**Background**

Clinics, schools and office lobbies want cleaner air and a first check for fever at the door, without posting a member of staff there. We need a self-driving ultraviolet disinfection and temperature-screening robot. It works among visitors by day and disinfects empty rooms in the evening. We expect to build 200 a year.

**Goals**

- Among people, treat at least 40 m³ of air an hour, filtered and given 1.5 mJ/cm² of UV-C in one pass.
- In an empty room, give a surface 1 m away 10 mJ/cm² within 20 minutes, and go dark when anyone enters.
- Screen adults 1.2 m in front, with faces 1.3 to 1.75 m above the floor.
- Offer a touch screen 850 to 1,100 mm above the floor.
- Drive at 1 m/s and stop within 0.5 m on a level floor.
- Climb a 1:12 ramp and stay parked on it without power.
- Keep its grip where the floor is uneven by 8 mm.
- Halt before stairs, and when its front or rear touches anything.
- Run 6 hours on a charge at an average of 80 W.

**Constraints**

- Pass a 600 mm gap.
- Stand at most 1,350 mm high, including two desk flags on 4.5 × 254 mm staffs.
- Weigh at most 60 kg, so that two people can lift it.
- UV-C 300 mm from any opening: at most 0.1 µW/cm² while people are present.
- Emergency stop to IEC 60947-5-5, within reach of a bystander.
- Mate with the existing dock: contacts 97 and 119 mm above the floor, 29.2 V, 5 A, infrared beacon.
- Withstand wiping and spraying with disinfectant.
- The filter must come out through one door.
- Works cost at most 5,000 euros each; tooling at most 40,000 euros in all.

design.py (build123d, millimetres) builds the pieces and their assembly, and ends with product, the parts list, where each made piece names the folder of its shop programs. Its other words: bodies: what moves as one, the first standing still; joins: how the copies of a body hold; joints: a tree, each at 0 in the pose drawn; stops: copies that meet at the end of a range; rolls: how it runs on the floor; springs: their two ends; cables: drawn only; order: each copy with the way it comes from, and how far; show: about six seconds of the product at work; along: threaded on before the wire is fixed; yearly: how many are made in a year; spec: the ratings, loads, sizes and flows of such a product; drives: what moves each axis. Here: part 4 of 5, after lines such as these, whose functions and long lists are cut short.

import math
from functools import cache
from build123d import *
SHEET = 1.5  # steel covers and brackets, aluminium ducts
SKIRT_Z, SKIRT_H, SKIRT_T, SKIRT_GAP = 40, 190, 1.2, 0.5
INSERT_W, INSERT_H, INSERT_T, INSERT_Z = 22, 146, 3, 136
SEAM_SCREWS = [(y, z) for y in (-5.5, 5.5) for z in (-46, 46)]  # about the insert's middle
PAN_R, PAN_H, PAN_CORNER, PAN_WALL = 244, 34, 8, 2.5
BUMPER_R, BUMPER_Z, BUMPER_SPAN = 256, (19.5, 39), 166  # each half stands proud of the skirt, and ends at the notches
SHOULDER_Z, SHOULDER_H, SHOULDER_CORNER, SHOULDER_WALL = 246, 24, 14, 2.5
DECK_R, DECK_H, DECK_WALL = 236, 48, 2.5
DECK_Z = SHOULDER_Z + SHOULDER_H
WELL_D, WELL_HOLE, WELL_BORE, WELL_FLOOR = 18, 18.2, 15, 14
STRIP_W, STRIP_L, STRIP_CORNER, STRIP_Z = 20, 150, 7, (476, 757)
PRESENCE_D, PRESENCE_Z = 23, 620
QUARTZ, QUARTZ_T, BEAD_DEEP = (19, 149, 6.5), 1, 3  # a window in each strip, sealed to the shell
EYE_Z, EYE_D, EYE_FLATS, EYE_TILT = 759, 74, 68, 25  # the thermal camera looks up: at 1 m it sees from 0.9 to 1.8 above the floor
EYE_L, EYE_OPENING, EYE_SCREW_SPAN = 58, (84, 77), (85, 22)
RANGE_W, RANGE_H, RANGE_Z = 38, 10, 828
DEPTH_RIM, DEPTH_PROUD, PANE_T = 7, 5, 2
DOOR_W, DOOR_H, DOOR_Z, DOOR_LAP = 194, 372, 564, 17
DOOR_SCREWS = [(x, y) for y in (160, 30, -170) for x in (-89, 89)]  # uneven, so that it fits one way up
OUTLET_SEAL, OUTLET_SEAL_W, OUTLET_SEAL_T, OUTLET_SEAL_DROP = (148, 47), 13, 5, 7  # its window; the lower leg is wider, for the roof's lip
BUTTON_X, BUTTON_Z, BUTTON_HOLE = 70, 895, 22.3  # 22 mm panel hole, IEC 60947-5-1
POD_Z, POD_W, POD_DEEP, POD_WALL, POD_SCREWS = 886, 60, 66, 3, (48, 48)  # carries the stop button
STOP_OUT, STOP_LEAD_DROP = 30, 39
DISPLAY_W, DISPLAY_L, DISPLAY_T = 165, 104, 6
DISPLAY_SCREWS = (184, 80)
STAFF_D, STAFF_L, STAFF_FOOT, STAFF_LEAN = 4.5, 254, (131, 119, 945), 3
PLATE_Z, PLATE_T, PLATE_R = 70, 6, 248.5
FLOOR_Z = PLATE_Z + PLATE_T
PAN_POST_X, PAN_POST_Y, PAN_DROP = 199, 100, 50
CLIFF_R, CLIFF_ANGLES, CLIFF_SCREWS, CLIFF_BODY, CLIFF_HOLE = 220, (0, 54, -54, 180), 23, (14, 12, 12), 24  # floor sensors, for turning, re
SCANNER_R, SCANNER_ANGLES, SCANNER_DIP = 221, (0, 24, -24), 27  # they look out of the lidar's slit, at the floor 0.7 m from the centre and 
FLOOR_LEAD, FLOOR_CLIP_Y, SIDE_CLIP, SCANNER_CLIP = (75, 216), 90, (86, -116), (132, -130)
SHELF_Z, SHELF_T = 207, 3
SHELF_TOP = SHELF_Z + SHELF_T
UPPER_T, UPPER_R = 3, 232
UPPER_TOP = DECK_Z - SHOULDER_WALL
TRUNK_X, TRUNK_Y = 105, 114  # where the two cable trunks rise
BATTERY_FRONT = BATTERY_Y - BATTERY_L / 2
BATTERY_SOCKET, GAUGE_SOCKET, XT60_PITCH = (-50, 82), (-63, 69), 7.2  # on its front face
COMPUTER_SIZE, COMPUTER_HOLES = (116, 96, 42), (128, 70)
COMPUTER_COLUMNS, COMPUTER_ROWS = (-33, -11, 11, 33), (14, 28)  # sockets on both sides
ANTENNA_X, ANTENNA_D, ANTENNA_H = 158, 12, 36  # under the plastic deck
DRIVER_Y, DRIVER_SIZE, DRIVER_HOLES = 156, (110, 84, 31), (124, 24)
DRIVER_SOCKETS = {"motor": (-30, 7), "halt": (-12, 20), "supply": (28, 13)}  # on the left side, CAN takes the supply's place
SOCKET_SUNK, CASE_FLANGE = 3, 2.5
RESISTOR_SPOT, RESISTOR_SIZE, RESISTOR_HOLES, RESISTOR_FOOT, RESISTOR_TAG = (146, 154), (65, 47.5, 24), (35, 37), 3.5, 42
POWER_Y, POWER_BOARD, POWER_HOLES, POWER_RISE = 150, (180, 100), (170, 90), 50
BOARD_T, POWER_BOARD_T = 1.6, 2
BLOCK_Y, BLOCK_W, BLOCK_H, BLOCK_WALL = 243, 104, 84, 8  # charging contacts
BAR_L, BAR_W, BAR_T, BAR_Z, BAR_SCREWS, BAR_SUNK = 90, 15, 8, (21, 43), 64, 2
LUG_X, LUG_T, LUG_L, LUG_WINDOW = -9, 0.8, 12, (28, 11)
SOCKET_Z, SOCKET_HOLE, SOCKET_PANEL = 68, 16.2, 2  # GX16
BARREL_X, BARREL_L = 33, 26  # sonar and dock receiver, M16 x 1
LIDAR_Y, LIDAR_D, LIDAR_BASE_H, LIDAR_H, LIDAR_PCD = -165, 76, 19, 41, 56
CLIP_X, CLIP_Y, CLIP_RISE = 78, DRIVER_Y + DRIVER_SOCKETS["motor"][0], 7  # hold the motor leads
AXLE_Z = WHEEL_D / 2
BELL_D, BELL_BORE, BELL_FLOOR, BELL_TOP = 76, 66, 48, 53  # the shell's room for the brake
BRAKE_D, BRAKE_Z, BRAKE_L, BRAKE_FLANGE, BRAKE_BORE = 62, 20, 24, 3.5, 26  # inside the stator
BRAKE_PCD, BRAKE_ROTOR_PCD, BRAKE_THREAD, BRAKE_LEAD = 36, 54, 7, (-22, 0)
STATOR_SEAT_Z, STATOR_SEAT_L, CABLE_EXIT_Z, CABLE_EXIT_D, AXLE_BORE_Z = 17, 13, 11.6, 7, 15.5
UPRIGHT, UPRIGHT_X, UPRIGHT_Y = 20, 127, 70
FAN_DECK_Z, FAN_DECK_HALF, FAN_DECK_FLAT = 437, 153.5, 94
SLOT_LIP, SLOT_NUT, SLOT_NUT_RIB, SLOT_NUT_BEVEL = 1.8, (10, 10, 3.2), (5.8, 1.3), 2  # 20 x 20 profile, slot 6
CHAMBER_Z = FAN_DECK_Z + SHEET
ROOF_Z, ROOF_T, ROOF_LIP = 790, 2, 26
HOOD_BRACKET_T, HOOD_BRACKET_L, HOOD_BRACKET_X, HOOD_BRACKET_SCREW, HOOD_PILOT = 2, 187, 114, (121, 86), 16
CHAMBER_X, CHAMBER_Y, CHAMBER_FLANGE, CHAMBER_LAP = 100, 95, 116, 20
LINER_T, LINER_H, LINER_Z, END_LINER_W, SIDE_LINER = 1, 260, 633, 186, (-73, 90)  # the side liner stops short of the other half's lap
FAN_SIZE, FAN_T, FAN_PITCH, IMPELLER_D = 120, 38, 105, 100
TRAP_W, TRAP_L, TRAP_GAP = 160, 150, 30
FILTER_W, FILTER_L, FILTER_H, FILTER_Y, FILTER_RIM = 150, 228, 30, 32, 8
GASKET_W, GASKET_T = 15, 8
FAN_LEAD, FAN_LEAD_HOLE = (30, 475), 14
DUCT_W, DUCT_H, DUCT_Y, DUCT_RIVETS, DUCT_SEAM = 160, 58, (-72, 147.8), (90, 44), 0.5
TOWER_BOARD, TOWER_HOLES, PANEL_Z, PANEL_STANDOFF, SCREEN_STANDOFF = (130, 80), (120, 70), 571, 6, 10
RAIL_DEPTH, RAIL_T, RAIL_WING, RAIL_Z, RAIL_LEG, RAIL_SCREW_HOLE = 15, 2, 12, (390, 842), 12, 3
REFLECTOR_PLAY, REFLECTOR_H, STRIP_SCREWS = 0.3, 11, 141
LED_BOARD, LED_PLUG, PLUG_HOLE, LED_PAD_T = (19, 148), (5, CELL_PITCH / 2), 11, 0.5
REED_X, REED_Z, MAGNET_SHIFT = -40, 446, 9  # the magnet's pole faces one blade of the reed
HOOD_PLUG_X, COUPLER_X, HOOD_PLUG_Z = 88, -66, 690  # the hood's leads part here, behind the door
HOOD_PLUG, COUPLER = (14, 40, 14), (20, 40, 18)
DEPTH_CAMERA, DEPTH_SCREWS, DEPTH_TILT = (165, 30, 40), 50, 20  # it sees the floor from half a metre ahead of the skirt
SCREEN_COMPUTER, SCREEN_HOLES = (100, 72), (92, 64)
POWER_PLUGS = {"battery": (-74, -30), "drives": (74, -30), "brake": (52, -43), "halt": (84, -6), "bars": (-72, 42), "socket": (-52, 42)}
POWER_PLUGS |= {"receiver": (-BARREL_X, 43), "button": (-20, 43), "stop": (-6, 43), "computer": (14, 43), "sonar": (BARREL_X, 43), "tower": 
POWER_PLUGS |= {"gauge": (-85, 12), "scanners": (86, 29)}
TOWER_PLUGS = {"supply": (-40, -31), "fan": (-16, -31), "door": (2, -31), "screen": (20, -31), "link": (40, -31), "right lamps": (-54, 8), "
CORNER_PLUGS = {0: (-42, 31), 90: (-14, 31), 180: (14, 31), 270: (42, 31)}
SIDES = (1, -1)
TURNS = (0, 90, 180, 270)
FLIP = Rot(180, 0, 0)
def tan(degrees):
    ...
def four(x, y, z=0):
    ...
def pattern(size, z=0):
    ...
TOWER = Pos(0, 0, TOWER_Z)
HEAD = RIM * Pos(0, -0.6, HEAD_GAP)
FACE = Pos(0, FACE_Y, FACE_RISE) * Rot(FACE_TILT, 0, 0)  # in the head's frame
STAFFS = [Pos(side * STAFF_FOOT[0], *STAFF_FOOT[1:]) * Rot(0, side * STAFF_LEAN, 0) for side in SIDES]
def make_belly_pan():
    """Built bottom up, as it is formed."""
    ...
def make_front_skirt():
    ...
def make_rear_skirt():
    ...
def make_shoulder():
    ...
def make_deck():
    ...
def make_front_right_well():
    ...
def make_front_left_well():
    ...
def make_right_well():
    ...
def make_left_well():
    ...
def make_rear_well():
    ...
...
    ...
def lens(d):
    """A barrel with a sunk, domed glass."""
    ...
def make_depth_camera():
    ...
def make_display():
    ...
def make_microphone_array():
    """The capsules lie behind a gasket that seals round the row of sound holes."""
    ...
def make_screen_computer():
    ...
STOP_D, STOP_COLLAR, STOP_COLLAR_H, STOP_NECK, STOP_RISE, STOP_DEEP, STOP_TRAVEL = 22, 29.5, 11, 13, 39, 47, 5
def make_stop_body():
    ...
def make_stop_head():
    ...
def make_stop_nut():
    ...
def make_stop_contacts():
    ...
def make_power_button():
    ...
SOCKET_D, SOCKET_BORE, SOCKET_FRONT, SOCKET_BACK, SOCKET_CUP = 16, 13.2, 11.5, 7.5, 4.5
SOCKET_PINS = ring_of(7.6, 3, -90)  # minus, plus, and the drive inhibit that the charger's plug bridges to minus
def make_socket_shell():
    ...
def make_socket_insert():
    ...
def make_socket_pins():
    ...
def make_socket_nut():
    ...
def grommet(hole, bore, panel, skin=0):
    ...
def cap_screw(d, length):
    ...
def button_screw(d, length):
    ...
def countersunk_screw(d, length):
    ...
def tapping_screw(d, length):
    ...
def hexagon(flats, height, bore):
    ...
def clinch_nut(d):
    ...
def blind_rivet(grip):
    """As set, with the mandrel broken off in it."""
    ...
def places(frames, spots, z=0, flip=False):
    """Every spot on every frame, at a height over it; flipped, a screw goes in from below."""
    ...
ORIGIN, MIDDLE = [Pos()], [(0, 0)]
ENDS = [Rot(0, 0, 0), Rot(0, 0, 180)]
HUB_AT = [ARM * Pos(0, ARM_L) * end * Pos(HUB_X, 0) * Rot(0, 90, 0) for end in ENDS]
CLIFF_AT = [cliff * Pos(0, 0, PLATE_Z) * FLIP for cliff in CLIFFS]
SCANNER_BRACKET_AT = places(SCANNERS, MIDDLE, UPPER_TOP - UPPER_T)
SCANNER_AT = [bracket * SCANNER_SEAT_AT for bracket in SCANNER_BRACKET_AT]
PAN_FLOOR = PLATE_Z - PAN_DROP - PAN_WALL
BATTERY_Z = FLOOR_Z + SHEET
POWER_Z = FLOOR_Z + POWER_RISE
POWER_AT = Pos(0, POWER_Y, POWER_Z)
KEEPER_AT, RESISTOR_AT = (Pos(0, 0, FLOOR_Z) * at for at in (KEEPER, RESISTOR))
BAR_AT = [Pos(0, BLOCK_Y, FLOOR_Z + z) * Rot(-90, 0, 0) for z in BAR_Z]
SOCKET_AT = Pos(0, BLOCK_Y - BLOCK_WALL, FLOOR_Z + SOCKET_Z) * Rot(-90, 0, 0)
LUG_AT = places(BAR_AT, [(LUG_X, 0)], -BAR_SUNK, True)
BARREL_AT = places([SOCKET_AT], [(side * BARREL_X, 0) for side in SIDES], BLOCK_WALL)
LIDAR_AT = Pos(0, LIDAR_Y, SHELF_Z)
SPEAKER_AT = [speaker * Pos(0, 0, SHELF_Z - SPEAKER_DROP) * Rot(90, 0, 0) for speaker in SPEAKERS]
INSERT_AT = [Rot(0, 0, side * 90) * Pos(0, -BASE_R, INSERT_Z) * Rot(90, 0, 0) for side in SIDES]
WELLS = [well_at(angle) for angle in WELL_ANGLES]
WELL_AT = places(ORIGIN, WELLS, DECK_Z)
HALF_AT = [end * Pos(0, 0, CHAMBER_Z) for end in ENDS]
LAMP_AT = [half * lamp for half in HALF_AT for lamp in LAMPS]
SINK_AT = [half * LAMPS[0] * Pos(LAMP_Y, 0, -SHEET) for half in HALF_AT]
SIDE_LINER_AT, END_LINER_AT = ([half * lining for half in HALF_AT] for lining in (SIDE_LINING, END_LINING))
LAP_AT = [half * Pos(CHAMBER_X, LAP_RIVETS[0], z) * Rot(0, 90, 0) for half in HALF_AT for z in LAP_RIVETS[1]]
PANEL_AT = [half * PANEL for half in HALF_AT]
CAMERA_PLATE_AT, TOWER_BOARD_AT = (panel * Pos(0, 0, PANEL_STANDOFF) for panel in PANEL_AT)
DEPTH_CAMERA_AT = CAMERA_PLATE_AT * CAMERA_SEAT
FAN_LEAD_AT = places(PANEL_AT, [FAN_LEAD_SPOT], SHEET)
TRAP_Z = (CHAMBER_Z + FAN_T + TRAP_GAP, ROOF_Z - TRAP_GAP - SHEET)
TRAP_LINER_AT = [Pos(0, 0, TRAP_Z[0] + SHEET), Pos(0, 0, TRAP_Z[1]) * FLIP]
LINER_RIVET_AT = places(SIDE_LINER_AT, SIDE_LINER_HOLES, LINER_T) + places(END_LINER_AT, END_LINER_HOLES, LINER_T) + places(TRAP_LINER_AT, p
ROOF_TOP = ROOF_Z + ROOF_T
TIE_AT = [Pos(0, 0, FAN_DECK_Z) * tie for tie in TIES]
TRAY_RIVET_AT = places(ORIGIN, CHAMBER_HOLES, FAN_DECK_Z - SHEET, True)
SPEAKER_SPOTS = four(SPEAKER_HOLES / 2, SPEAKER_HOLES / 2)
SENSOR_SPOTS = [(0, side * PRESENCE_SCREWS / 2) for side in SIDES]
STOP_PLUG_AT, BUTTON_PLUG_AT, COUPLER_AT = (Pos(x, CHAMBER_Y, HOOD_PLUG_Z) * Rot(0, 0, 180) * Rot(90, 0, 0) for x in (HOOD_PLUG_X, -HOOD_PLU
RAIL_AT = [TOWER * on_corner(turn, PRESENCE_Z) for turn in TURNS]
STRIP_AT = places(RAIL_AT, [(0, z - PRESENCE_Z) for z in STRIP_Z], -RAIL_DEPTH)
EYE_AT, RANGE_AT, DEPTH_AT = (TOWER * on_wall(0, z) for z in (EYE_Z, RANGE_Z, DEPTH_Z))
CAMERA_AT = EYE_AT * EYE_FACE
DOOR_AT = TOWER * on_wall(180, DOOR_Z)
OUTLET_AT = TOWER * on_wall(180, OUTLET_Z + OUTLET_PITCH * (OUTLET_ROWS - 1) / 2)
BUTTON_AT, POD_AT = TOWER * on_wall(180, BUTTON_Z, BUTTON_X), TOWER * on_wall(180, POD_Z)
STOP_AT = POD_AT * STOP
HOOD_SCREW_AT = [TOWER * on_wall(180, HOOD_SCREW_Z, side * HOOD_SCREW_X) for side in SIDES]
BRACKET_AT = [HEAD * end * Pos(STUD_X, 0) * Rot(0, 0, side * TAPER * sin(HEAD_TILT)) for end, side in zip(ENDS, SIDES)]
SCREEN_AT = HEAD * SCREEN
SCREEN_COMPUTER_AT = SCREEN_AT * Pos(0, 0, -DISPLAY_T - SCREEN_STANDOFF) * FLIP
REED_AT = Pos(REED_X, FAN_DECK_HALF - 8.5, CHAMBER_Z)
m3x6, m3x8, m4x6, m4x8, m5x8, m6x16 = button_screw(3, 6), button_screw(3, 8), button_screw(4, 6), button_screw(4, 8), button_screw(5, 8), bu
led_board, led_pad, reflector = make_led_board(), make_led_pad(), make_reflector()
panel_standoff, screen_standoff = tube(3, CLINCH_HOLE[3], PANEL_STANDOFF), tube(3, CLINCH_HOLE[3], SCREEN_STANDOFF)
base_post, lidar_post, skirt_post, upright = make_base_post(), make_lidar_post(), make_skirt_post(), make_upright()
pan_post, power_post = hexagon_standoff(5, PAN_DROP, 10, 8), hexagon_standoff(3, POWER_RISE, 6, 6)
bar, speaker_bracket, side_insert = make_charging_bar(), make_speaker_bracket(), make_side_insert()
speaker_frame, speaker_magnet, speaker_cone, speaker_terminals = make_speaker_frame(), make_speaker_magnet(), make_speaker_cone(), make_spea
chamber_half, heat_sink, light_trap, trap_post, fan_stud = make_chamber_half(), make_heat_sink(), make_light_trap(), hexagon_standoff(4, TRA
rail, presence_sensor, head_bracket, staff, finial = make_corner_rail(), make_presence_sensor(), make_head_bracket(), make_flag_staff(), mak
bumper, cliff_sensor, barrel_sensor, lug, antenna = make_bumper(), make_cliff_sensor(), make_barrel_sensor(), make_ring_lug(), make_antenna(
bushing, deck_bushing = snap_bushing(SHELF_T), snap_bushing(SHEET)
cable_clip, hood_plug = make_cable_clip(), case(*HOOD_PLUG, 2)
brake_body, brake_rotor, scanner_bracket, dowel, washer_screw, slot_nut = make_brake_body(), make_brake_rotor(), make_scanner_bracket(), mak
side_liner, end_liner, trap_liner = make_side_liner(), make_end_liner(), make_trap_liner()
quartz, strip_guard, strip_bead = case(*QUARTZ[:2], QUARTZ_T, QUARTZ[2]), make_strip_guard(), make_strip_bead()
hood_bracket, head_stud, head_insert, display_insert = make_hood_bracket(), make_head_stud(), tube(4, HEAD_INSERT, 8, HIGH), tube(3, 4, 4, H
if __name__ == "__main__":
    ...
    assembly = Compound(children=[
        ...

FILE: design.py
        *[at * button_screw(4, 10) for at in places(ORIGIN, BLOCK_SCREWS, FLOOR_Z + 5)],  # Block screw
        *[at * bar for at in places(BAR_AT, MIDDLE, -BAR_SUNK)],  # Charging bar
        *[at * button_screw(4, 12) for at in places(BAR_AT, BAR_TAPS[:2], -BLOCK_WALL, True)],  # Bar screw
        *[at * lug for at in LUG_AT],  # Ring lug
        *[at * m4x6 for at in places(LUG_AT, MIDDLE, LUG_T)],  # Terminal screw
        BARREL_AT[0] * barrel_sensor,  # Rear sonar-1
        BARREL_AT[1] * barrel_sensor,  # Dock receiver-1
        *[at * hexagon(19, 3, 16) for at in places(BARREL_AT, MIDDLE, -BLOCK_WALL, True)],  # Barrel nut
        SOCKET_AT * make_socket_shell(),  # Charge socket shell-1
        SOCKET_AT * make_socket_insert(),  # Charge socket insert-1
        SOCKET_AT * make_socket_pins(),  # Charge socket pins-1
        SOCKET_AT * make_socket_nut(),  # Charge socket nut-1
        *[at * base_post for at in places(ORIGIN, POSTS, FLOOR_Z)],  # Base post
        *[at * m6x16 for at in places(ORIGIN, POSTS, PLATE_Z, True)],  # Base post screw
        *[at * skirt_post for at in places(ORIGIN, SKIRT_POSTS, FLOOR_Z)],  # Skirt post
        *[at * button_screw(4, 12) for at in places(ORIGIN, SKIRT_POSTS, PLATE_Z, True)],  # Skirt post screw
        Pos(0, 0, SHELF_Z) * make_shelf(),  # Shelf-1
        *[at * button_screw(4, 10) for at in places(ORIGIN, SKIRT_POSTS, SHELF_TOP)],  # Shelf screw
        *[at * bushing for z in (SHELF_TOP, UPPER_TOP) for at in places(ORIGIN, TRUNKS, z)],  # Cable bushing
        LIDAR_AT * make_lidar_base(),  # Lidar base-1
        LIDAR_AT * make_lidar_rotor(),  # Lidar rotor-1
        LIDAR_AT * Pos(0, 0, -SHELF_T) * make_lidar_plate(),  # Lidar plate-1
        *[at * m3x8 for at in places([LIDAR_AT], LIDAR_SCREWS, -SHELF_T, True)],  # Lidar screw
        *[at * m3x6 for at in places(ORIGIN, LIDAR_PLATE_SCREWS, SHELF_Z - SHELF_T, True)],  # Lidar plate screw
        Pos(0, 0, SHELF_TOP) * make_lidar_baffle(),  # Lidar baffle-1
        *[at * m3x6 for at in places(ORIGIN, WING_SCREWS, SHELF_TOP + SHEET)],  # Baffle screw
        *[at * speaker_bracket for at in places(SPEAKERS, MIDDLE, SHELF_Z)],  # Speaker bracket
        *[at * clinch_nut(3) for at in places(SPEAKER_AT, SPEAKER_SPOTS, -SHEET, True)],  # Speaker nut
        *[at * m3x6 for at in places(ORIGIN, HANGER_SCREWS, SHELF_Z - SHEET, True)],  # Hanger screw
        *[at * speaker_frame for at in SPEAKER_AT],  # Speaker frame
        *[at * speaker_magnet for at in SPEAKER_AT],  # Speaker magnet
        *[at * speaker_cone for at in SPEAKER_AT],  # Speaker cone
        *[at * speaker_terminals for at in SPEAKER_AT],  # Speaker terminals
        *[at * m3x6 for at in places(SPEAKER_AT, SPEAKER_SPOTS, 0.8)],  # Speaker screw
        *[at * lidar_post for at in places(ORIGIN, POSTS, SHELF_TOP)],  # Lidar post
        Pos(0, 0, UPPER_TOP - UPPER_T) * make_upper_plate(),  # Upper plate-1
        *[at * m6x16 for at in places(ORIGIN, POSTS, UPPER_TOP)],  # Upper plate screw
        *[at * clinch_nut(4) for at in places(ORIGIN, WELLS, UPPER_TOP - UPPER_T, True)],  # Deck nut
        *[at * scanner_bracket for at in SCANNER_BRACKET_AT],  # Scanner bracket
        *[at * clinch_nut(3) for at in places(SCANNER_BRACKET_AT, SCANNER_FEET, -SHEET, True) + places(SCANNER_AT, SCANNER_EARS, -SHEET, True)],  # Scanner nut
        *[at * cliff_sensor for at in SCANNER_AT],  # Floor scanner
        *[at * m3x6 for at in places(SCANNER_AT, SCANNER_EARS, 2)],  # Scanner screw
        *[at * m3x6 for at in places(ORIGIN, SCANNER_HOLES, UPPER_TOP)],  # Scanner bracket screw
        Pos(*SCANNER_CLIP, UPPER_TOP - UPPER_T) * Rot(180, 0, 90) * cable_clip,  # Scanner clip-1
        *[at * dowel for at in places(ORIGIN, DOWELS, UPPER_TOP - UPPER_T)],  # Upright dowel
        *[at * upright for at in places(ORIGIN, UPRIGHTS, UPPER_TOP)],  # Upright
        *[at * m6x16 for at in places(ORIGIN, UPRIGHTS, UPPER_TOP - UPPER_T, True)],  # Upright screw
        *[at * pan_post for at in places(ORIGIN, PAN_POSTS, PLATE_Z, True)],  # Pan standoff
        Pos(0, 0, PAN_FLOOR + PAN_H) * FLIP * make_belly_pan(),  # Belly pan-1
        *[at * button_screw(5, 10) for at in places(ORIGIN, PAN_POSTS, PAN_FLOOR, True)],  # Pan screw
        *[end * Pos(0, 0, BUMPER_Z[0]) * bumper for end in ENDS],  # Bumper
        Pos(0, 0, SKIRT_Z) * make_front_skirt(),  # Front skirt-1
        Pos(0, 0, SKIRT_Z) * Rot(0, 0, 180) * make_rear_skirt(),  # Rear skirt-1
        *[at * side_insert for at in INSERT_AT],  # Side insert
        *[at * countersunk_screw(3, 12) for at in places(INSERT_AT, SEAM_SCREWS, INSERT_T)],  # Insert screw
        Pos(0, 0, SHOULDER_Z) * make_shoulder(),  # Shoulder-1
        Pos(0, 0, DECK_Z) * make_deck(),  # Deck-1
        Pos(0, 0, DECK_Z + DECK_H) * make_hood_seal(),  # Hood seal-1
        WELL_AT[0] * make_front_right_well(),  # Front right well-1
        WELL_AT[1] * make_front_left_well(),  # Front left well-1
        WELL_AT[2] * make_right_well(),  # Right well-1
        WELL_AT[3] * make_left_well(),  # Left well-1
        WELL_AT[4] * make_rear_well(),  # Rear well-1
        *[at * cap_screw(4, 25) for at in places(WELL_AT, MIDDLE, WELL_FLOOR)],  # Deck screw
        Pos(0, 0, FAN_DECK_Z) * make_fan_deck(),  # Fan deck-1
        *[at * deck_bushing for at in places(ORIGIN, TRUNKS, CHAMBER_Z)],  # Deck bushing
        *[at * fan_stud for at in places(ORIGIN, FAN_HOLES, FAN_DECK_Z)],  # Fan stud
        Pos(0, 0, CHAMBER_Z) * make_fan_frame(),  # Fan frame-1
        Pos(0, 0, CHAMBER_Z) * make_fan_rotor(),  # Fan rotor-1
        *[at * trap_post for z in (CHAMBER_Z + FAN_T, ROOF_Z - TRAP_GAP) for at in places(ORIGIN, FAN_HOLES, z)],  # Trap standoff
        *[Pos(0, 0, z) * light_trap for z in TRAP_Z],  # Light trap
        *[at * trap_liner for at in TRAP_LINER_AT],  # Trap liner
        *[at * m4x8 for z, flip in ((TRAP_Z[0] + SHEET, False), (ROOF_TOP, False), (TRAP_Z[1], True)) for at in places(ORIGIN, FAN_HOLES, z, flip)],  # Trap screw
        Pos(0, 0, FAN_DECK_Z) * make_filter_tray(),  # Filter tray-1
        Pos(0, FILTER_Y, FAN_DECK_Z - GASKET_T) * make_filter_gasket(),  # Filter gasket-1
        Pos(0, FILTER_Y, FAN_DECK_Z + TRAY_FLOOR) * make_filter(),  # Filter-1
        *[at * chamber_half for at in HALF_AT],  # Chamber half
        *[at * side_liner for at in SIDE_LINER_AT],  # Side liner
        *[at * end_liner for at in END_LINER_AT],  # End liner
        *[at * blind_rivet(LINER_T + SHEET) for at in LINER_RIVET_AT],  # Liner rivet
        *[at * clinch_nut(4) for at in places(ORIGIN, CHAMBER_HOLES, ROOF_Z - SHEET, True)],  # Chamber nut
        *[at * blind_rivet(2 * SHEET) for at in LAP_AT],  # Lap rivet
        *[at * blind_rivet(3 * SHEET) for at in TRAY_RIVET_AT],  # Tray rivet
        FAN_LEAD_AT[0] * grommet(FAN_LEAD_HOLE, 3, SHEET, 0.8),  # Blind grommet-1
        FAN_LEAD_AT[1] * grommet(FAN_LEAD_HOLE, 3, SHEET),  # Fan grommet-1
        *[at * heat_sink for at in SINK_AT],  # Heat sink
        *[at * led_pad for at in STRIP_AT + LAMP_AT],  # LED pad
        *[at * led_board for at in places(STRIP_AT + LAMP_AT, MIDDLE, LED_PAD_T)],  # LED board
        *[at * reflector for at in places(STRIP_AT, MIDDLE, LED_PAD_T + BOARD_T)],  # Reflector
        *[at * quartz for at in places(STRIP_AT, MIDDLE, LED_PAD_T + BOARD_T + REFLECTOR_H)],  # Strip window
        *[at * strip_guard for at in places(STRIP_AT, MIDDLE, LED_PAD_T + BOARD_T + REFLECTOR_H + QUARTZ_T)],  # Strip guard
        *[at * strip_bead for at in places(STRIP_AT, MIDDLE, RAIL_DEPTH)],  # Strip sealant
        *[at * tapping_screw(2.2, 9.5) for at in places(STRIP_AT, LED_BOARD_HOLES, -RAIL_T, True)],  # Strip screw
        *[at * cap_screw(2, 8) for at in places(LAMP_AT, LED_BOARD_HOLES, LED_PAD_T + BOARD_T)],  # Lamp screw
        *[at * panel_standoff for at in places(PANEL_AT, pattern(TOWER_HOLES))],  # Panel standoff
        CAMERA_PLATE_AT * make_camera_plate(),  # Camera plate-1
        DEPTH_CAMERA_AT * make_depth_camera(),  # Depth camera-1
        *[at * m3x6 for at in places([DEPTH_CAMERA_AT], [(side * DEPTH_SCREWS / 2, 0) for side in SIDES], -SHEET, True)],  # Depth camera screw
        *[at * m3x6 for at in places([CAMERA_PLATE_AT], pattern(TOWER_HOLES), SHEET)],  # Camera plate screw
        TOWER_BOARD_AT * make_tower_board(),  # Tower board-1
        *[at * m3x6 for at in places([TOWER_BOARD_AT], pattern(TOWER_HOLES), BOARD_T)],  # Tower board screw
        REED_AT * case(28, 8, 14, 1),  # Door switch-1
        *[at * hood_plug for at in (STOP_PLUG_AT, BUTTON_PLUG_AT)],  # Hood plug
        COUPLER_AT * case(*COUPLER, 2),  # Network coupler-1
        Pos(0, 0, ROOF_Z) * make_roof(),  # Roof-1
        *[at * m4x6 for at in places(ORIGIN, CHAMBER_HOLES, ROOF_TOP)],  # Chamber screw
        *[at * blind_rivet(ROOF_T + SHEET) for at in places(ORIGIN, four(*DUCT_RIVETS), ROOF_TOP + SHEET)],  # Duct rivet
        *[at * m6x16 for at in places(ORIGIN, UPRIGHTS, ROOF_TOP)],  # Roof screw
        *[at * slot_nut for at in places(TIE_AT, MIDDLE, -SLOT_LIP)],  # Fan deck nut
        *[at * m4x6 for at in places(TIE_AT, MIDDLE, SHEET)],  # Fan deck screw
        Pos(0, 0, ROOF_TOP) * make_outlet_duct(),  # Outlet duct-1
        *[at * clinch_nut(4) for at in places(HOOD_SCREW_AT, MIDDLE, -2 * SHEET, True) + places(ORIGIN, four(*HOOD_BRACKET_SCREW), ROOF_Z, True)],  # Hood nut
        TOWER * make_tower_shell(),  # Tower shell-1
        *[end * Pos(UPRIGHT_X, 0, ROOF_TOP) * hood_bracket for end in ENDS],  # Hood bracket
        *[at * m4x8 for at in HOOD_SCREW_AT],  # Hood screw
        *[at * washer_screw for at in places(ORIGIN, four(*HOOD_BRACKET_SCREW), ROOF_TOP + HOOD_BRACKET_T)],  # Hood bracket screw
        OUTLET_AT * Pos(0, 0, -SHEET - OUTLET_SEAL_T) * make_outlet_seal(),  # Outlet seal-1
        *[at * rail for at in RAIL_AT],  # Corner rail
        *[at * clinch_nut(3) for at in places(RAIL_AT, SENSOR_SPOTS, -RAIL_DEPTH)],  # Rail nut
        *[at * presence_sensor for at in RAIL_AT],  # Presence sensor
        *[at * m3x8 for at in places(RAIL_AT, SENSOR_SPOTS, -RAIL_DEPTH - RAIL_T - 3, True)],  # Sensor screw
        EYE_AT * make_camera_bezel(),  # Camera bezel-1
        EYE_AT * make_camera_bracket(),  # Camera bracket-1
        CAMERA_AT * make_thermal_camera(),  # Thermal camera-1
        CAMERA_AT * Pos(*LENSES[0][0], -LENS_SUNK) * lens(LENSES[0][1]),  # Colour lens-1
        CAMERA_AT * Pos(*LENSES[1][0], -LENS_SUNK) * lens(LENSES[1][1]),  # Thermal lens-1
        CAMERA_AT * Pos(*LENSES[2][0], -LENS_SUNK) * lens(LENSES[2][1]),  # Fill lens-1
        CAMERA_AT * Pos(0, EYE_SLOT_Y, -LENS_SUNK) * make_light_window(),  # Light window-1
        *[CAMERA_AT * tap * Pos(0, 0, SHEET) * m3x6 for tap in EYE_TAPS],  # Tongue screw
        *[at * tapping_screw(2.9, 9.5) for at in places([EYE_AT], EYE_SCREWS, -2 * SHEET, True)],  # Bezel screw
        RANGE_AT * Pos(0, 0, -SHEET) * FLIP * case(RANGE_W + 10, RANGE_H + 6, 8, 2),  # Range sensor-1
        RANGE_AT * Pos(0, 0, -SHEET) * make_range_window(),  # Range window-1
        DEPTH_AT * make_depth_frame(),  # Depth frame-1
        DEPTH_AT * Pos(0, 0, DEPTH_PROUD - PANE_T) * make_depth_window(),  # Depth window-1
        POD_AT * make_stop_pod(),  # Stop pod-1
        *[at * tapping_screw(2.9, 9.5) for at in places([POD_AT], pattern(POD_SCREWS), -SHEET, True)],  # Pod screw
        POD_AT * Pos(*STOP_LEAD) * deck_bushing,  # Stop bushing-1
        STOP_AT * make_stop_body(),  # Stop button body-1
        STOP_AT * make_stop_head(),  # Stop button head-1
        STOP_AT * Pos(0, 0, 2 - POD_WALL) * make_stop_nut(),  # Stop button nut-1
        STOP_AT * make_stop_contacts(),  # Stop button contacts-1
        BUTTON_AT * make_power_button(),  # Power button-1
        BUTTON_AT * Pos(0, 0, -SHEET) * FLIP * hexagon(25, 3, 22),  # Button nut-1
        *[at * clinch_nut(3) for at in places([DOOR_AT], DOOR_SCREWS, -SHEET, True)],  # Door nut
        DOOR_AT * make_door(),  # Door-1
        DOOR_AT * Pos(MAGNET_SHIFT - REED_X, REED_Z - DOOR_Z) * FLIP * tube(0, 10, 5),  # Door magnet-1
        *[at * m3x6 for at in places([DOOR_AT], DOOR_SCREWS, SHEET)],  # Door screw
        *[at * head_bracket for at in BRACKET_AT],  # Head bracket
        HEAD * make_head(),  # Head-1
        *[at * head_insert for at in places([HEAD], HEAD_INSERTS, 0, True)],  # Head insert

        *[at * head_stud for at in places([HEAD], HEAD_STUDS, 0, True)],  # Head stud
        ANGLE * make_head_angle(),  # Head angle-1
        *[at * m4x8 for at in places([HEAD], ANGLE_SCREWS, -SHEET, True)],  # Angle screw
        *[at * clinch_nut(4) for at in places(LOCK_AT, MIDDLE, -2 * SHEET, True)],  # Angle nut
        *[at * m4x8 for at in LOCK_AT],  # Head screw
        HEAD * FACE * make_trim_ring(),  # Trim ring-1
        HEAD * FACE * make_fascia(),  # Fascia-1
        SCREEN_AT * make_display(),  # Display-1
        *[at * display_insert for at in places([SCREEN_AT], pattern(DISPLAY_SCREWS), -DISPLAY_T, True)],  # Display insert
        SCREEN_AT * Pos(0, 0, -DISPLAY_T - SHEET) * make_display_plate(),  # Display plate-1
        *[at * m3x6 for at in places([SCREEN_AT], pattern(DISPLAY_SCREWS), -DISPLAY_T - SHEET, True)],  # Display screw
        *[at * screen_standoff for at in places([SCREEN_AT], pattern(SCREEN_HOLES), -DISPLAY_T, True)],  # Screen standoff
        SCREEN_COMPUTER_AT * make_screen_computer(),  # Screen computer-1
        *[at * m3x6 for at in places([SCREEN_COMPUTER_AT], pattern(SCREEN_HOLES), BOARD_T)],  # Screen computer screw
        HEAD * MIC * make_microphone_array(),  # Microphone array-1
        *[at * staff for at in STAFFS],  # Flag staff
        *[at * finial for at in places(STAFFS, MIDDLE, STAFF_L)],  # Flag finial
        STAFFS[0] * make_right_flag(),  # Right flag-1
        STAFFS[1] * make_left_flag(),  # Left flag-1
    ])

# ---------------------------------------------------------------- Cables


def point(frame, x=0, y=0, z=0):
    return [round(v, 2) for v in (frame * Pos(x, y, z)).position]


def outward(frame, sign=1):
    return [round(sign * v, 4) for v in frame.z_axis.direction]


def cable(d, corners, finish="black rubber", body="frame", carried=0):
    """A lead laid in straight runs with round bends; its first corners may be carried by a moving body."""
    p = [Vector(*corner) for corner in corners]
    ways = [(b - a).normalized() for a, b in zip(p, p[1:])]
    stops = [(0, p[0], ways[0])]
    for k in range(1, len(p) - 1):
        run = BEND_DIAMETERS * d * tan(ways[k - 1].get_angle(ways[k]) / 2)
        stops += [(k, p[k] - ways[k - 1] * run, ways[k - 1]), (k, p[k] + ways[k] * run, ways[k])]
    stops.append((len(p) - 1, p[-1], ways[-1]))
    return {"d": d, "finish": finish, "through": [[body if k < carried else "frame", [round(v, 2) for v in at], [round(v, 3) for v in way]] for k, at, way in stops]}


def power_plug(name, rise, dx=0, dy=0):
    """From a plug of the power board, straight up."""
    x, y = POWER_PLUGS[name]
    return [point(POWER_AT, x + dx, y + dy, POWER_BOARD_T), point(POWER_AT, x + dx, y + dy, rise)]


def computer_socket(side, column, row, out):
    """From a socket of the navigation computer, straight out to the side."""
    return [(side * x, COMPUTER_COLUMNS[column], UPPER_TOP + COMPUTER_ROWS[row]) for x in (COMPUTER_SIZE[0] / 2 - SOCKET_SUNK, out)]


def driver_socket(side, name, out, dy=0):
    """From the side, straight into a socket of the motor driver."""
    y, z = DRIVER_SOCKETS[name]
    return [(side * x, DRIVER_Y + y + dy, FLOOR_Z + z) for x in (out, DRIVER_SIZE[0] / 2 - SOCKET_SUNK)]


def tower_plug(spot, rise, shift=0):
    return [point(TOWER_BOARD_AT, spot[0] + shift, spot[1], BOARD_T), point(TOWER_BOARD_AT, spot[0] + shift, spot[1], rise)]


def trunk(side, lane, *heights):
    return [(side * (TRUNK_X + LANES[lane][0]), TRUNK_Y + LANES[lane][1], z) for z in heights]


def into_plug(plug, size, lane, end):
    """From a trunk's lane to the lower (-1) or upper (1) end of one of the hood's plugs."""
    return [(*lane[:2], HOOD_PLUG_Z + end * 97), point(plug, 0, end * 68, size[2] / 2), point(plug, 0, end * size[1] / 2, size[2] / 2)]


def screen_socket(x, y, drop):
    return [point(SCREEN_COMPUTER_AT, x, y, BOARD_T + 13 + drop), point(SCREEN_COMPUTER_AT, x, y, BOARD_T + 13)]


BEND_DIAMETERS = 3.3
RED = "#b02018 plastic"
ARMS, WHEELS = ("right arm", "left arm"), ("right wheel", "left wheel")
ALLEY, BYPASS = 85, 145  # free lanes: beside the battery, and between the uprights and the hood
LANES = {"inner": (-6, 0), "front": (0, -6), "outer": (6, 0), "rear": (0, 6), "middle": (0, 0)}  # in each trunk
LOWER_ROW, UPPER_ROW = (UPPER_TOP + z for z in COMPUTER_ROWS)
POLES = ((1, RED), (-1, "black rubber"))


def power_cables():
    for pole, finish in POLES:
        pin = pole * XT60_PITCH / 2
        x, z = BATTERY_SOCKET[0], BATTERY_Z + BATTERY_SOCKET[1] + pin
        yield cable(3.6, [(x, BATTERY_FRONT + SOCKET_SUNK, z), (x, BATTERY_FRONT - 25, z), (-ALLEY, BATTERY_FRONT - 25, z), (-ALLEY, 96, z), *power_plug("battery", z - POWER_Z, dy=pin)[::-1]], finish)
        yield cable(3.6, [*power_plug("drives", 28 - pin, dy=pin), (96 - pin, 156, POWER_Z + 28 - pin), *driver_socket(1, "supply", 96 - pin, -pin)], finish)
        tag, z = point(RESISTOR_AT, pole * RESISTOR_TAG, 0, RESISTOR_SIZE[2] / 2 + 1), POWER_Z + 31 - 3 * pole
        yield cable(2.4, [*power_plug("brake", z - POWER_Z, 2.5 * pole), (90, 96, z), (136, 98, z), (*tag[:2], z), tag], finish)
    x, z = GAUGE_SOCKET[0], BATTERY_Z + GAUGE_SOCKET[1]
    yield cable(3, [(x, BATTERY_FRONT + SOCKET_SUNK, z), (x, BATTERY_FRONT - 21, z), (-ALLEY, BATTERY_FRONT - 21, z), *power_plug("gauge", z - POWER_Z)[::-1]])
    for lug, (pole, finish) in zip(LUG_AT[::-1], POLES):
        bend, z = point(lug, LUG_L + 8.5, 0, 23 - 4 * pole), POWER_Z + 44 - 2 * pole
        yield cable(2.4, [point(lug, LUG_L, 0, 2.2), point(lug, LUG_L + 8.5, 0, 2.2), bend, (*bend[:2], z), *power_plug("bars", z - POWER_Z, 2 * pole)[::-1]], finish)
    for (x, y, _), shift, rise, finish in zip(SOCKET_PINS, (0, 4, -4), (37, 34, 34), ("black rubber", RED, "#d8b818 plastic")):
        yield cable(2, [point(SOCKET_AT, x, y, -SOCKET_BACK - SOCKET_CUP), point(SOCKET_AT, x, y, -25), *power_plug("socket", rise, shift)[::-1]], finish)


def base_cables():
    for side, hub, body in zip(SIDES, HUB_AT, ARMS):
        yield cable(6, [point(hub, z=CABLE_EXIT_Z - 7), (side * 104, 0, AXLE_Z), (side * 104, 0, 150), (side * 117, 62, 150), *driver_socket(side, "motor", 117)], body=body, carried=2)
        for u, v, finish in ((1, 1, "#d8b818 plastic"), (1, -1, "#2a8a3a plastic"), (-1, 1, "#2a50b0 plastic"), (-1, -1, "black rubber")):  # three phases and the sensor lead
            yield cable(1.4, [point(hub, u, v, CABLE_EXIT_Z - 7), point(hub, u, v, CABLE_EXIT_Z + u), point(hub, 1 - YOKE_R, v, CABLE_EXIT_Z + 1.4 + u / 2)], finish, body, 3)
        brake = [point(hub, z=CABLE_EXIT_Z - 7), point(hub, z=CABLE_EXIT_Z), point(hub, *BRAKE_LEAD, CABLE_EXIT_Z), point(hub, *BRAKE_LEAD, BRAKE_Z)]
        yield cable(1.4, brake, RED, body, 4)  # two cores
    yield cable(2.5, [*power_plug("halt", 16), (104, 144, POWER_Z + 16), *driver_socket(1, "halt", 104)])
    for barrel, name in zip(BARREL_AT, ("sonar", "receiver")):
        yield cable(2.5, [*power_plug(name, SOCKET_Z - POWER_RISE), point(barrel, z=-BARREL_L)])
    front, right, left, rear = CLIFF_AT
    across, along, drop = CLIFF_BODY[0] / 2, CLIFF_BODY[1] / 2, CLIP_RISE
    yield cable(3.5, [*power_plug("floor", 22), (*FLOOR_LEAD, POWER_Z + 22), (*FLOOR_LEAD, PLATE_Z - drop), point(rear, -across, 0, drop)])
    yield cable(3.5, [point(rear, 0, -along, drop), point(front, 0, -along, drop)])
    for side, cliff in zip(SIDES, (right, left)):
        lane = [(side * x, y, PLATE_Z - drop) for x, y in ((30, -CLIFF_R), (30, -170), (64, SIDE_CLIP[1]), (162, SIDE_CLIP[1]))]  # inboard of the castor
        yield cable(2.5, [point(front, side * across, 0, drop), *lane, point(cliff, 0, -along, drop)])
    middle, right, left = SCANNER_AT
    over = [(SCANNER_CLIP[0], y, UPPER_TOP - UPPER_T - z) for y, z in ((70, 30), (-20, 4), (-95, 4), (SCANNER_CLIP[1] + 12, drop), (SCANNER_CLIP[1] - 24, drop))]  # over the baffle
    yield cable(2.5, [*power_plug("scanners", 34), *trunk(1, "middle", POWER_Z + 34, over[0][2]), *over, point(right, 40, 0, drop), point(right, across, 0, drop)])
    for side, scanner in zip(SIDES, (right, left)):
        yield cable(2.5, [point(middle, side * across, 0, drop), point(middle, side * SCANNER_R * tan(SCANNER_ANGLES[1] / 2), 0, drop), point(scanner, -side * across, 0, drop)])
    for cliff in (front, rear):  # each bumper's lead rises between pan and skirt
        out = PAN_R + 2.4 - CLIFF_R
        yield cable(2.5, [point(cliff, 0, out, PLATE_Z - BUMPER_Z[1]), point(cliff, 0, out, drop), point(cliff, 0, along, drop)])


def trunk_cables():
    (stop,), (button,), (network,) = trunk(1, "rear", POWER_Z + 62), trunk(-1, "rear", POWER_Z + 60), trunk(-1, "front", UPPER_ROW)
    for side, speaker, lane in zip(SIDES, SPEAKER_AT, ("front", "outer")):
        for pole, finish in POLES:
            behind, z = point(speaker, -3 * pole, -28, -60), 178 + 2 * pole
            rise = [(x + pole, y, height) for x, y, height in trunk(side, lane, z, LOWER_ROW + pole)]
            socket = [(x, y, height + pole) for x, y, height in computer_socket(side, 1, 0, 96)]
            yield cable(1.6, [point(speaker, -3 * pole, -28, -BASKET - 1.5), behind, (*behind[:2], z), (side * ALLEY, -100, z), (side * ALLEY, 80, z), *rise, *socket[::-1]], finish)
    yield cable(3.5, [point(LIDAR_AT), (0, LIDAR_Y, 193), (-ALLEY, -110, 193), (-ALLEY, 80, 193), *trunk(-1, "front", 193, LOWER_ROW), *computer_socket(-1, 2, 0, 86)[::-1]])
    yield cable(4, [*computer_socket(-1, 3, 0, 76), *trunk(-1, "inner", LOWER_ROW, 168), (-99, 184, 150), *driver_socket(-1, "supply", 99)])
    yield cable(4, [*computer_socket(1, 3, 0, 76), *trunk(1, "inner", LOWER_ROW, POWER_Z + 44), *power_plug("computer", 44)[::-1]])
    yield cable(5, [*power_plug("tower", 53), *trunk(1, "outer", POWER_Z + 53, 480), (40, 128, 490), *tower_plug(TOWER_PLUGS["supply"], 28.5)[::-1]])
    yield cable(4, [*power_plug("stop", 62), stop, *into_plug(STOP_PLUG_AT, HOOD_PLUG, stop, -1)])
    yield cable(3, [*power_plug("button", 60), button, *into_plug(BUTTON_PLUG_AT, HOOD_PLUG, button, -1)])
    yield cable(3.5, [*computer_socket(-1, 3, 1, 76), *trunk(-1, "inner", UPPER_ROW, 480), (-40, 124, 490), *tower_plug(TOWER_PLUGS["link"], 24.5)[::-1]])
    yield cable(4.5, [*computer_socket(-1, 2, 1, 86), network, *into_plug(COUPLER_AT, COUPLER, network, -1)])
    camera = [point(DEPTH_CAMERA_AT, -x, 0, DEPTH_CAMERA[2] / 2) for x in (102, DEPTH_CAMERA[0] / 2)]
    yield cable(4.5, [*computer_socket(-1, 1, 1, 96), *trunk(-1, "outer", UPPER_ROW, 490), (-110, -100, 490), (*camera[0][:2], 520), *camera])
    for side in SIDES:
        yield cable(2, computer_socket(side, 0, 0, ANTENNA_X - ANTENNA_D / 2))
    # These three lift off with the hood.
    entry = [point(STOP_AT, 0, STOP_OUT + y, -STOP_LEAD_DROP) for y in (30, 10)]
    yield cable(4, [*into_plug(STOP_PLUG_AT, HOOD_PLUG, stop, 1)[::-1], (*stop[:2], entry[0][2]), *entry])
    for side in SIDES:  # each contact block has a core to its inner terminal, and one round its side to the outer one
        for corners, drop in (([(0.7, STOP_OUT + 10), (5, 26), (5, 14)], -0.7), ([(0.7, STOP_OUT + 10), (16, 17), (16, -28), (5, -28), (5, -14)], 0.7)):
            yield cable(1.3, [point(STOP_AT, side * x, y, -STOP_LEAD_DROP - drop) for x, y in corners], RED)
    yield cable(3, [*into_plug(BUTTON_PLUG_AT, HOOD_PLUG, (-102, 108), 1)[::-1], (-102, 108, 866), (-BUTTON_X, 96, 866), point(BUTTON_AT, z=-56), point(BUTTON_AT, z=-32)])
    yield cable(4.5, [*into_plug(COUPLER_AT, COUPLER, (-94, 118), 1)[::-1], (-94, 118, 840), (-100, 40, 885), *screen_socket(-30, -14, 40)])


def tower_cables():
    yield cable(3, [(FAN_LEAD[0], FAN_SIZE / 2, FAN_LEAD[1]), (FAN_LEAD[0], 122, FAN_LEAD[1]), *tower_plug(TOWER_PLUGS["fan"], 22.5)[::-1]])
    yield cable(2.5, [point(REED_AT, z=14), point(REED_AT, z=40), *tower_plug(TOWER_PLUGS["door"], 34)[::-1]])
    yield cable(4, [*tower_plug(TOWER_PLUGS["screen"], 40), (-88, 134, 570), (-88, 130, 858), (-86, 50, 897), *screen_socket(-30, 14, 30)])
    for k, lamp in enumerate(LAMP_AT):
        side, far = (1 if k < 2 else -1), point(lamp, *LED_PLUG, CHAMBER_X - SHEET - BYPASS)
        near = far[1] > 0
        plug, z = tower_plug(TOWER_PLUGS["right lamps" if k < 2 else "left lamps"], 22 + 4 * near, side * (4 * near - 2)), 579 + 6 * near
        yield cable(2.5, [*plug, (side * 100, 100, z), (side * BYPASS, 90, z), (*far[:2], z), far, point(lamp, *LED_PLUG, LED_PAD_T)])
    for turn, rail in zip(TURNS, RAIL_AT):
        side, back = (1 if turn < 180 else -1), -RAIL_DEPTH - RAIL_T - 10
        detour = [(side * 102, 144, 665), (side * BYPASS, 101, 665), (side * BYPASS, -90, 665)] if turn in (0, 270) else [(side * 70, 139, 600)]
        yield cable(3.5, [*tower_plug(CORNER_PLUGS[turn], 32 if turn in (0, 270) else 38), *detour, point(rail, z=back - 20), point(rail, z=back)])
        for z, way in zip(STRIP_Z, (-1, 1)):
            x, y = LED_PLUG[0], z - PRESENCE_Z + LED_PLUG[1]
            yield cable(2.5, [point(rail, x, 7 * way, back), point(rail, x, 7 * way, back - 10), point(rail, x, y, back - 8), point(rail, x, y, LED_PAD_T - RAIL_DEPTH)])


def head_cables():
    yield cable(4, [point(CAMERA_AT, 0, EYE_FLATS / 2, 7 - EYE_L), point(CAMERA_AT, 0, 70, 7 - EYE_L), point(EYE_AT, 0, 108, -52), *screen_socket(30, 14, 36)])
    yield cable(2.5, [point(RANGE_AT, 18, 0, -SHEET - 8), point(RANGE_AT, 18, 0, -40), (40, -80, 870), *screen_socket(34, -14, 30)])
    yield cable(2.5, [point(HEAD * MIC, 0, 0, 5), point(HEAD * MIC, 0, 0, 30), point(SCREEN_COMPUTER_AT, 10, 60, 34), *screen_socket(26, -14, 18)])
    yield cable(1, [point(SCREEN_AT, z=-DISPLAY_T), point(SCREEN_COMPUTER_AT)], "#c89040 plastic")


# ---------------------------------------------------------------- The product


def copies(name, count, first=1):
    return [f"{name}-{k}" for k in range(first, first + count)]


def made(material, **finishes):
    """Pieces of one material, by folder, each with its finish."""
    return {folder.replace("_", " ").capitalize(): {"folder": folder, "material": material, "finish": finish} for folder, finish in finishes.items()}


def standard(code, *names, **more):
    return {name: {"bought": code, **more} for name in names}


def unit(code, material, finish, grams, **more):
    return {"bought": code, "material": material, "finish": finish, "grams": grams, **more}


def thread(male, d, pitch, z0, z1, x=0, y=0):
    return {"male": male, "d": d, "pitch": pitch, "from": [round(x, 2), round(y, 2), z0], "to": [round(x, 2), round(y, 2), z1]}


def put(names, way=None, travel=30):
    step = {"put": [names] if isinstance(names, str) else names}
    return step if way is None else {**step, "from": list(way), "travel": travel}


def group(name, *steps):
    return {"group": name, "steps": list(steps)}


UP, DOWN, FRONT, REAR = (0, 0, 1), (0, 0, -1), (0, -1, 0), (0, 1, 0)
WHITE, BLACK = "#f1f0ec paint", "black paint"
CASTOR = "swivel castor, top plate 60 x 60 x 2.5, 50 x 20 rubber, trail 18, 40 kg"
BRAKE = "slim spring-applied servo holding brake 62 x 28 with flange hub, 3 N m, 24 V, 12 W to open and 2 W to hold"
STATOR = "wound hub motor stator 100 x 20, 27 teeth, 24 V 100 W, with Hall and encoder board"
LIDAR = "lidar scanner with brushless motor 76 x 41, 12 m, 10 Hz, USB 5 V 2.5 W"
FAN = "centrifugal fan with brushless motor, 100 impeller in a frame 120 x 120 x 38, 24 V 10 W, 106 m3/h, 560 Pa, PWM and tacho"
SPEAKER = "full-range loudspeaker 66 x 66 x 33, 4 ohm, 5 W"
SOCKET = "GX aviation connector, 16 mm panel socket, 3 pins, 125 V, 7 A"
EYE = "thermal and colour camera module with fill lamp, field 50 x 40 degrees, USB 5 V 3 W"
STOP_BUTTON = "emergency stop button 22 mm to IEC 60947-5-5, 40 mm head, twist release, 2 NC"
FLAG = "desk flag 210 x 140 on a 4.5 x 254 staff"
RIVET, LONG_RIVET = "blind rivet ISO 15977 3.2 x 6, aluminium", "blind rivet ISO 15977 3.2 x 8, aluminium"

PIECES = {
    **made("mild steel S235", bottom_plate=BLACK, axle_clamp="zinc steel"),
    **made("steel DC01", front_skirt=WHITE, rear_skirt=WHITE, battery_tray="zinc steel", battery_keeper="zinc steel", battery_strap="zinc steel", lidar_baffle=BLACK, speaker_bracket=BLACK, scanner_bracket=BLACK),
    **made("steel DC01", tower_shell=WHITE, door=WHITE, corner_rail=WHITE, head_bracket=WHITE, hood_bracket=WHITE, head_angle="zinc steel"),
    **made("free-cutting steel 11SMnPb30", base_post="zinc steel", lidar_post="blackened steel"),
    **made("steel C45", axle="steel"),
    **made("spring steel", spring="blackened steel"),
    **made("aluminium 6061-T6", pivot_seat="aluminium", arm="aluminium", spring_anchor="aluminium", hub_shell="aluminium", hub_cover="aluminium", skirt_post="aluminium"),
    **made("aluminium 6063-T6", upright="aluminium", heat_sink="aluminium"),
    **made("aluminium 5052-H32", shelf=BLACK, light_trap=BLACK, outlet_duct=BLACK, upper_plate="aluminium", fan_deck="aluminium", filter_tray="aluminium", chamber_half="aluminium", roof="aluminium"),
    **made("aluminium 5052-H32", lidar_plate="aluminium", camera_plate="aluminium", camera_bracket="aluminium", display_plate="aluminium", trim_ring="aluminium"),
    **made("brass C360", charging_bar="nickel"),
    **made("acetal (POM)", spring_cup="white plastic"),
    **made("ABS", head="black plastic", belly_pan="black plastic", shoulder="#f1f0ec plastic", deck="#f1f0ec plastic", reflector="chrome", side_insert="black plastic"),
    **made("acrylic", depth_window="black plastic", range_window="black plastic", fascia="black plastic"),
    **made("PA12", camera_bezel=WHITE, depth_frame=WHITE, stop_pod=WHITE, contact_block="black plastic", front_right_well=WHITE, front_left_well=WHITE, right_well=WHITE, left_well=WHITE, rear_well=WHITE),
    **made("foam", battery_pad="black foam", filter_gasket="black foam", outlet_seal="black foam", hood_seal="#e6e5e0 foam"),
    **made("stainless steel 304", strip_guard="stainless steel"),
    **made("PTFE", side_liner="white plastic", end_liner="white plastic", trap_liner="white plastic"),
    **made("FR4", power_board="green plastic", tower_board="green plastic"),
    "LED board": {"folder": "led_board", "material": "FR4", "finish": "white plastic"},
    "LED pad": {"folder": "led_pad", "material": "silicone", "finish": "grey rubber"},  # glass-reinforced thermal sheet, 3 W/m K, 4 kV
    "Castor plate": unit(CASTOR, "zinc steel", "zinc steel", 86),
    "Castor fork": unit(CASTOR, "zinc steel", "zinc steel", 93),
    "Castor wheel": unit(CASTOR, "rubber", "grey", 33),
    "Pivot screw": unit("shoulder screw 10 x 40, M8, ISO 7379, 12.9", "steel", "blackened steel", 38.9, threads=[thread(True, 8, 1.25, -2.8, -13)]),
    "Pivot bush": unit("flanged plain bush 10 x 12 x 10, flange 18, plastic", "acetal (POM)", "dark grey plastic", 0.71),
    "Droop buffer": unit("rubber buffer ring 25 x 8 x 7, self-adhesive", "rubber", "black rubber", 4),
    "Axle grommet": unit("flanged cable sleeve 8 x 6 x 12", "rubber", "black rubber", 0.5),
    "Lead grommet": unit("flanged cable sleeve 7 x 6 x 7", "rubber", "black rubber", 0.2),
    "Stator core": unit(STATOR, "electrical steel M400-50A", "steel", 520),
    "Stator winding": unit(STATOR, "copper", "copper", 290),
    "Stator sensor board": unit(STATOR, "FR4", "green plastic", 18),
    "Brake body": unit(BRAKE, "steel", "blackened steel", 370, threads=[thread(False, 3, 0.5, BRAKE_Z, BRAKE_Z + BRAKE_THREAD, x, y) for x, y, _ in BRAKE_HOLES]),
    "Brake rotor": unit(BRAKE, "steel", "steel", 85, threads=[thread(False, 3, 0.5, BELL_FLOOR, BELL_FLOOR - BRAKE_FLANGE, x, y) for x, y, _ in BRAKE_ROTOR_HOLES]),
    "Rotor magnet ring": unit("hub motor rotor ring 112 x 22, 30 NdFeB magnets on back iron", "steel", "nickel", 280),
    "Encoder ring": unit("magnetic encoder ring 54 x 44 x 2, 4096 counts", "ferrite", "dark grey plastic", 6),
    "Tyre": unit("solid rubber tyre 165 x 45 for a 128 rim", "rubber", "black rubber", 400),
    "Battery": unit("LiFePO4 battery pack 25.6 V 25 Ah with protection board, thermistor, coulomb-counting gauge on isolated RS485, grip, XT60 and M8 sockets", "ABS", "#24508f plastic", 6000),
    "Navigation computer": unit("fanless computer 12 V 15 W with IMU, CAN, RS485, Wi-Fi and audio amplifier", "aluminium", "dark grey paint", 620),
    "Antenna": unit("Wi-Fi stub antenna 2.4 and 5 GHz, 12 x 36 on a self-adhesive foot, with SMA lead", "ABS", "black plastic", 9),
    "Motor driver": unit("two-channel hub servo driver 24 V, 2 x 15 A, CAN, quick-stop input, two brake outputs", "aluminium", "black paint", 400),
    "Brake resistor": unit("aluminium-housed resistor 1.5 ohm, 100 W on a chassis, 65 x 47.5 x 24", "aluminium", "#c8a040 paint", 115),
    "Bumper": unit("safety edge, EPDM 20 x 14 x 720, self-adhesive, with 8k2 end resistor and lead", "rubber", "black rubber", 160),
    "Cliff sensor": unit("infrared time-of-flight floor sensor 5 V, 30 x 12 x 12, with loop-through sockets", "ABS", "black plastic", 5),
    "Floor scanner": unit("infrared multi-zone time-of-flight sensor 12 V, 2 m, field 45 x 20 degrees, 30 x 12 x 12, with window output and loop-through sockets", "ABS", "black plastic", 5),
    "Rear sonar": unit("ultrasonic range sensor 5 V, 0.03 to 2 m, M16 x 1 barrel", "ABS", "black plastic", 9, threads=[thread(True, 16, 1, 0, -BARREL_L)]),
    "Dock receiver": unit("infrared beacon receiver 5 V, 38 kHz, M16 x 1 barrel", "ABS", "black plastic", 7, threads=[thread(True, 16, 1, 0, -BARREL_L)]),
    "Barrel nut": unit("panel nut M16 x 1, 19 across flats", "brass", "nickel", 2.8, threads=[thread(False, 16, 1, 0, 3)]),
    "Ring lug": unit("crimp ring terminal M4, 1.5 mm2, tinned copper", "copper", "tin", 0.7),
    "Power board standoff": unit("male-female hexagon standoff M3 x 50 + 6, 5.5 across flats, brass", "brass", "brass", 11.13, threads=[thread(True, 3, 0.5, -0.75, -6), thread(False, 3, 0.5, POWER_RISE, POWER_RISE - 6)]),
    "Pan standoff": unit("male-female hexagon standoff M5 x 50 + 8, 8 across flats, steel", "steel", "zinc steel", 21, threads=[thread(True, 5, 0.8, -1.2, -8), thread(False, 5, 0.8, PAN_DROP, PAN_DROP - 10)]),
    "Trap standoff": unit("hexagon standoff M4 x 30, female-female, 7 across flats, brass", "brass", "brass", 9.18, threads=[thread(False, 4, 0.7, 0, 10), thread(False, 4, 0.7, TRAP_GAP, TRAP_GAP - 10)]),
    "Charge socket shell": unit(SOCKET, "zinc alloy, nickel plated", "nickel", 9.6, threads=[thread(True, SOCKET_D, 1, 0, SOCKET_FRONT)]),
    "Charge socket insert": unit(SOCKET, "phenolic", "black plastic", 1.2),
    "Charge socket pins": unit(SOCKET, "brass, silver plated", "brass", 1.4),
    "Charge socket nut": unit(SOCKET, "brass, nickel plated", "nickel", 1.4, threads=[thread(False, SOCKET_D, 1, 2, 4)]),
    "Lidar base": unit(LIDAR, "ABS", "black plastic", 120, threads=[thread(False, 3, 0.5, 0, 8, x, y) for x, y, _ in LIDAR_SCREWS]),
    "Lidar rotor": unit(LIDAR, "ABS", "black plastic", 70),
    "Speaker frame": unit(SPEAKER, "zinc steel", "zinc steel", 88),
    "Speaker magnet": unit(SPEAKER, "hard ferrite", "black ferrite", 47),
    "Speaker cone": unit(SPEAKER, "paper", "black paper", 2.2, flexible=True),
    "Speaker terminals": unit(SPEAKER, "tinned brass on fibre board", "tin", 0.5),
    **{name: unit("nylon cable clip for a 6 mm lead, self-adhesive, 18 x 18", "PA6", "black plastic", 1.2) for name in ("Cable clip", "Floor clip", "Scanner clip")},
    "Hood plug": unit("keyed in-line plug pair, 4 poles, 50 V 5 A, in a self-adhesive holder", "PA6", "white plastic", 6),
    "Network coupler": unit("RJ45 coupler in a self-adhesive holder", "ABS", "black plastic", 12),
    "Cable bushing": unit("nylon snap bushing for a 26 mm hole, 3 mm panel", "PA6", "black plastic", 1.2, flexible=True),
    "Deck bushing": unit("nylon snap bushing for a 26 mm hole, 1.5 mm panel", "PA6", "black plastic", 1.1, flexible=True),
    "Stop bushing": unit("nylon snap bushing for a 26 mm hole, 1.5 mm panel", "PA6", "black plastic", 1.1, flexible=True),
    "Floor bushing": unit("nylon snap bushing for a 26 mm hole, 6 mm panel", "PA6", "black plastic", 1.5, flexible=True),
    "Fan grommet": unit("rubber grommet, slit, for a 14 mm hole, 14 x 3, 1.5 mm panel", "rubber", "black rubber", 1.3, flexible=True),
    "Blind grommet": unit("rubber grommet, blind, for a 14 mm hole, 14 x 3, 1.5 mm panel", "rubber", "black rubber", 1.3, flexible=True),
    "Fan frame": unit(FAN, "PBT-GF30", "black plastic", 190),
    "Fan rotor": unit(FAN, "PBT-GF30", "black plastic", 90),
    "Filter": unit("pleated F7 filter cassette 150 x 228 x 30, 0.23 m2, with pull tab", "card", "white plastic", 150),
    **{name: unit(code, "aluminium", "aluminium", 0.4, set=True) for name, code in (("Lap rivet", RIVET), ("Liner rivet", RIVET), ("Duct rivet", RIVET), ("Tray rivet", LONG_RIVET))},
    "Depth camera": unit("structured-light depth camera 165 x 30 x 40, USB 5 V 2.5 W", "aluminium", "black plastic", 300, threads=[thread(False, 3, 0.5, 0, 8, side * DEPTH_SCREWS / 2) for side in SIDES]),
    "Door switch": unit("reed switch 28 x 14 x 8, 24 V 0.5 A, self-adhesive", "ABS", "white plastic", 5),
    "Presence sensor": unit("PIR presence sensor 24 V with 1 A relay", "HDPE", "#c9c9c6 plastic", 14),
    "Thermal camera": unit(EYE, "aluminium", "#a4a7a6 paint", 260, threads=[{"male": False, "d": 3, "pitch": 0.5, "from": point(tap), "to": point(tap, z=-7)} for tap in EYE_TAPS]),
    "Colour lens": unit(EYE, "glass", "black plastic", 4),
    "Thermal lens": unit(EYE, "germanium", "black plastic", 6),
    "Fill lens": unit(EYE, "glass", "dark grey plastic", 1),
    "Light window": unit(EYE, "glass", "dark grey plastic", 1),
    "Strip window": unit("fused silica window 149 x 19 x 1, clear to 275 nm", "glass", "clear", 6),
    "Strip sealant": unit("neutral-cure silicone adhesive sealant, a bead of 1 ml", "silicone", "#8d8f90 rubber", 1),
    "Hood bracket screw": unit("button head screw M4 x 10 with captive washer 12 x 1", "steel", "zinc steel", 2.2, threads=[thread(True, 4, 0.7, 0, -9)]),
    "Fan deck nut": unit("slide-in T-slot nut for profile 20, slot 6, M4, steel", "steel", "zinc steel", 2.3, threads=[thread(False, 4, 0.7, SLOT_NUT_RIB[1], -SLOT_NUT[2])]),
    "Range sensor": unit("infrared time-of-flight range sensor 5 V, 2 m, self-adhesive", "ABS", "black plastic", 8),
    "Stop button body": unit(STOP_BUTTON, "pa6", "black plastic", 14, threads=[thread(True, STOP_D, 1.5, -STOP_NECK, -0.5)]),
    "Stop button head": unit(STOP_BUTTON, "pa6", "red plastic", 14),
    "Stop button nut": unit(STOP_BUTTON, "pa6", "grey plastic", 4, threads=[thread(False, STOP_D, 1.5, -8, -2)]),
    "Stop button contacts": unit(STOP_BUTTON, "pa6", "grey plastic", 28),
    "Power button": unit("latching push switch 22 mm, 24 V 5 A", "stainless steel 304", "stainless steel", 28, threads=[thread(True, 22, 1, 0, -16)]),
    "Button nut": unit("panel nut M22 x 1, 25 across flats", "brass", "nickel", 4, threads=[thread(False, 22, 1, 0, 3)]),
    "Head insert": unit("heat-set insert M4 x 8, 6.3 over the knurl, for a 5.6 hole, brass", "brass", "brass", 1, threads=[thread(False, 4, 0.7, 0, -8)]),
    "Head stud": unit("low-head shoulder screw 5 x 2, M4 x 6, head 9 x 3", "stainless steel 304", "stainless steel", 2, threads=[thread(True, 4, 0.7, 0, -6)]),
    "Display": unit("7 inch capacitive touch display 1024 x 600, 5 V 3 W", "glass", "#23262b plastic", 210),
    "Screen computer": unit("Android single-board computer 100 x 72, 12 V 6 W", "FR4", "green plastic", 85),
    "Microphone array": unit("linear microphone array, USB 5 V, self-adhesive", "FR4", "black plastic", 8),
    "Flag staff": unit(FLAG, "ABS", "white plastic", 4),
    "Flag finial": unit(FLAG, "ABS", "#5a4a30 plastic", 0.3),
    "Right flag": unit(FLAG, "fabric", "#c8323c fabric", 3),
    "Left flag": unit(FLAG, "fabric", "#c8323c fabric", 3),
    **standard("BEARING 6003", "Cover bearing inner", "Cover bearing outer"),
    **standard("BEARING 6002", "Shell bearing inner", "Shell bearing outer"),
    **standard("ORING 108x2", "Hub O-ring"),
    **standard("MAGNET 10x5", "Door magnet"),
    **standard("ISO7380 M3x6", "Cliff screw", "Power board screw", "Speaker screw", "Depth camera screw", "Camera plate screw", "Tower board screw", "Baffle screw", "Hanger screw", "Lidar plate screw", "Door screw", "Display screw", "Screen computer screw", "Scanner screw", "Scanner bracket screw", "Tongue screw"),
    **standard("ISO7380 M3x8", "Lidar screw", "Sensor screw", "Brake screw", "Brake rotor screw"),
    **standard("ISO7380 M4x6", "Chamber screw", "Terminal screw", "Fan deck screw"),
    **standard("ISO7380 M4x8", "Case screw", "Resistor screw", "Keeper screw", "Trap screw", "Hood screw", "Head screw", "Angle screw"),
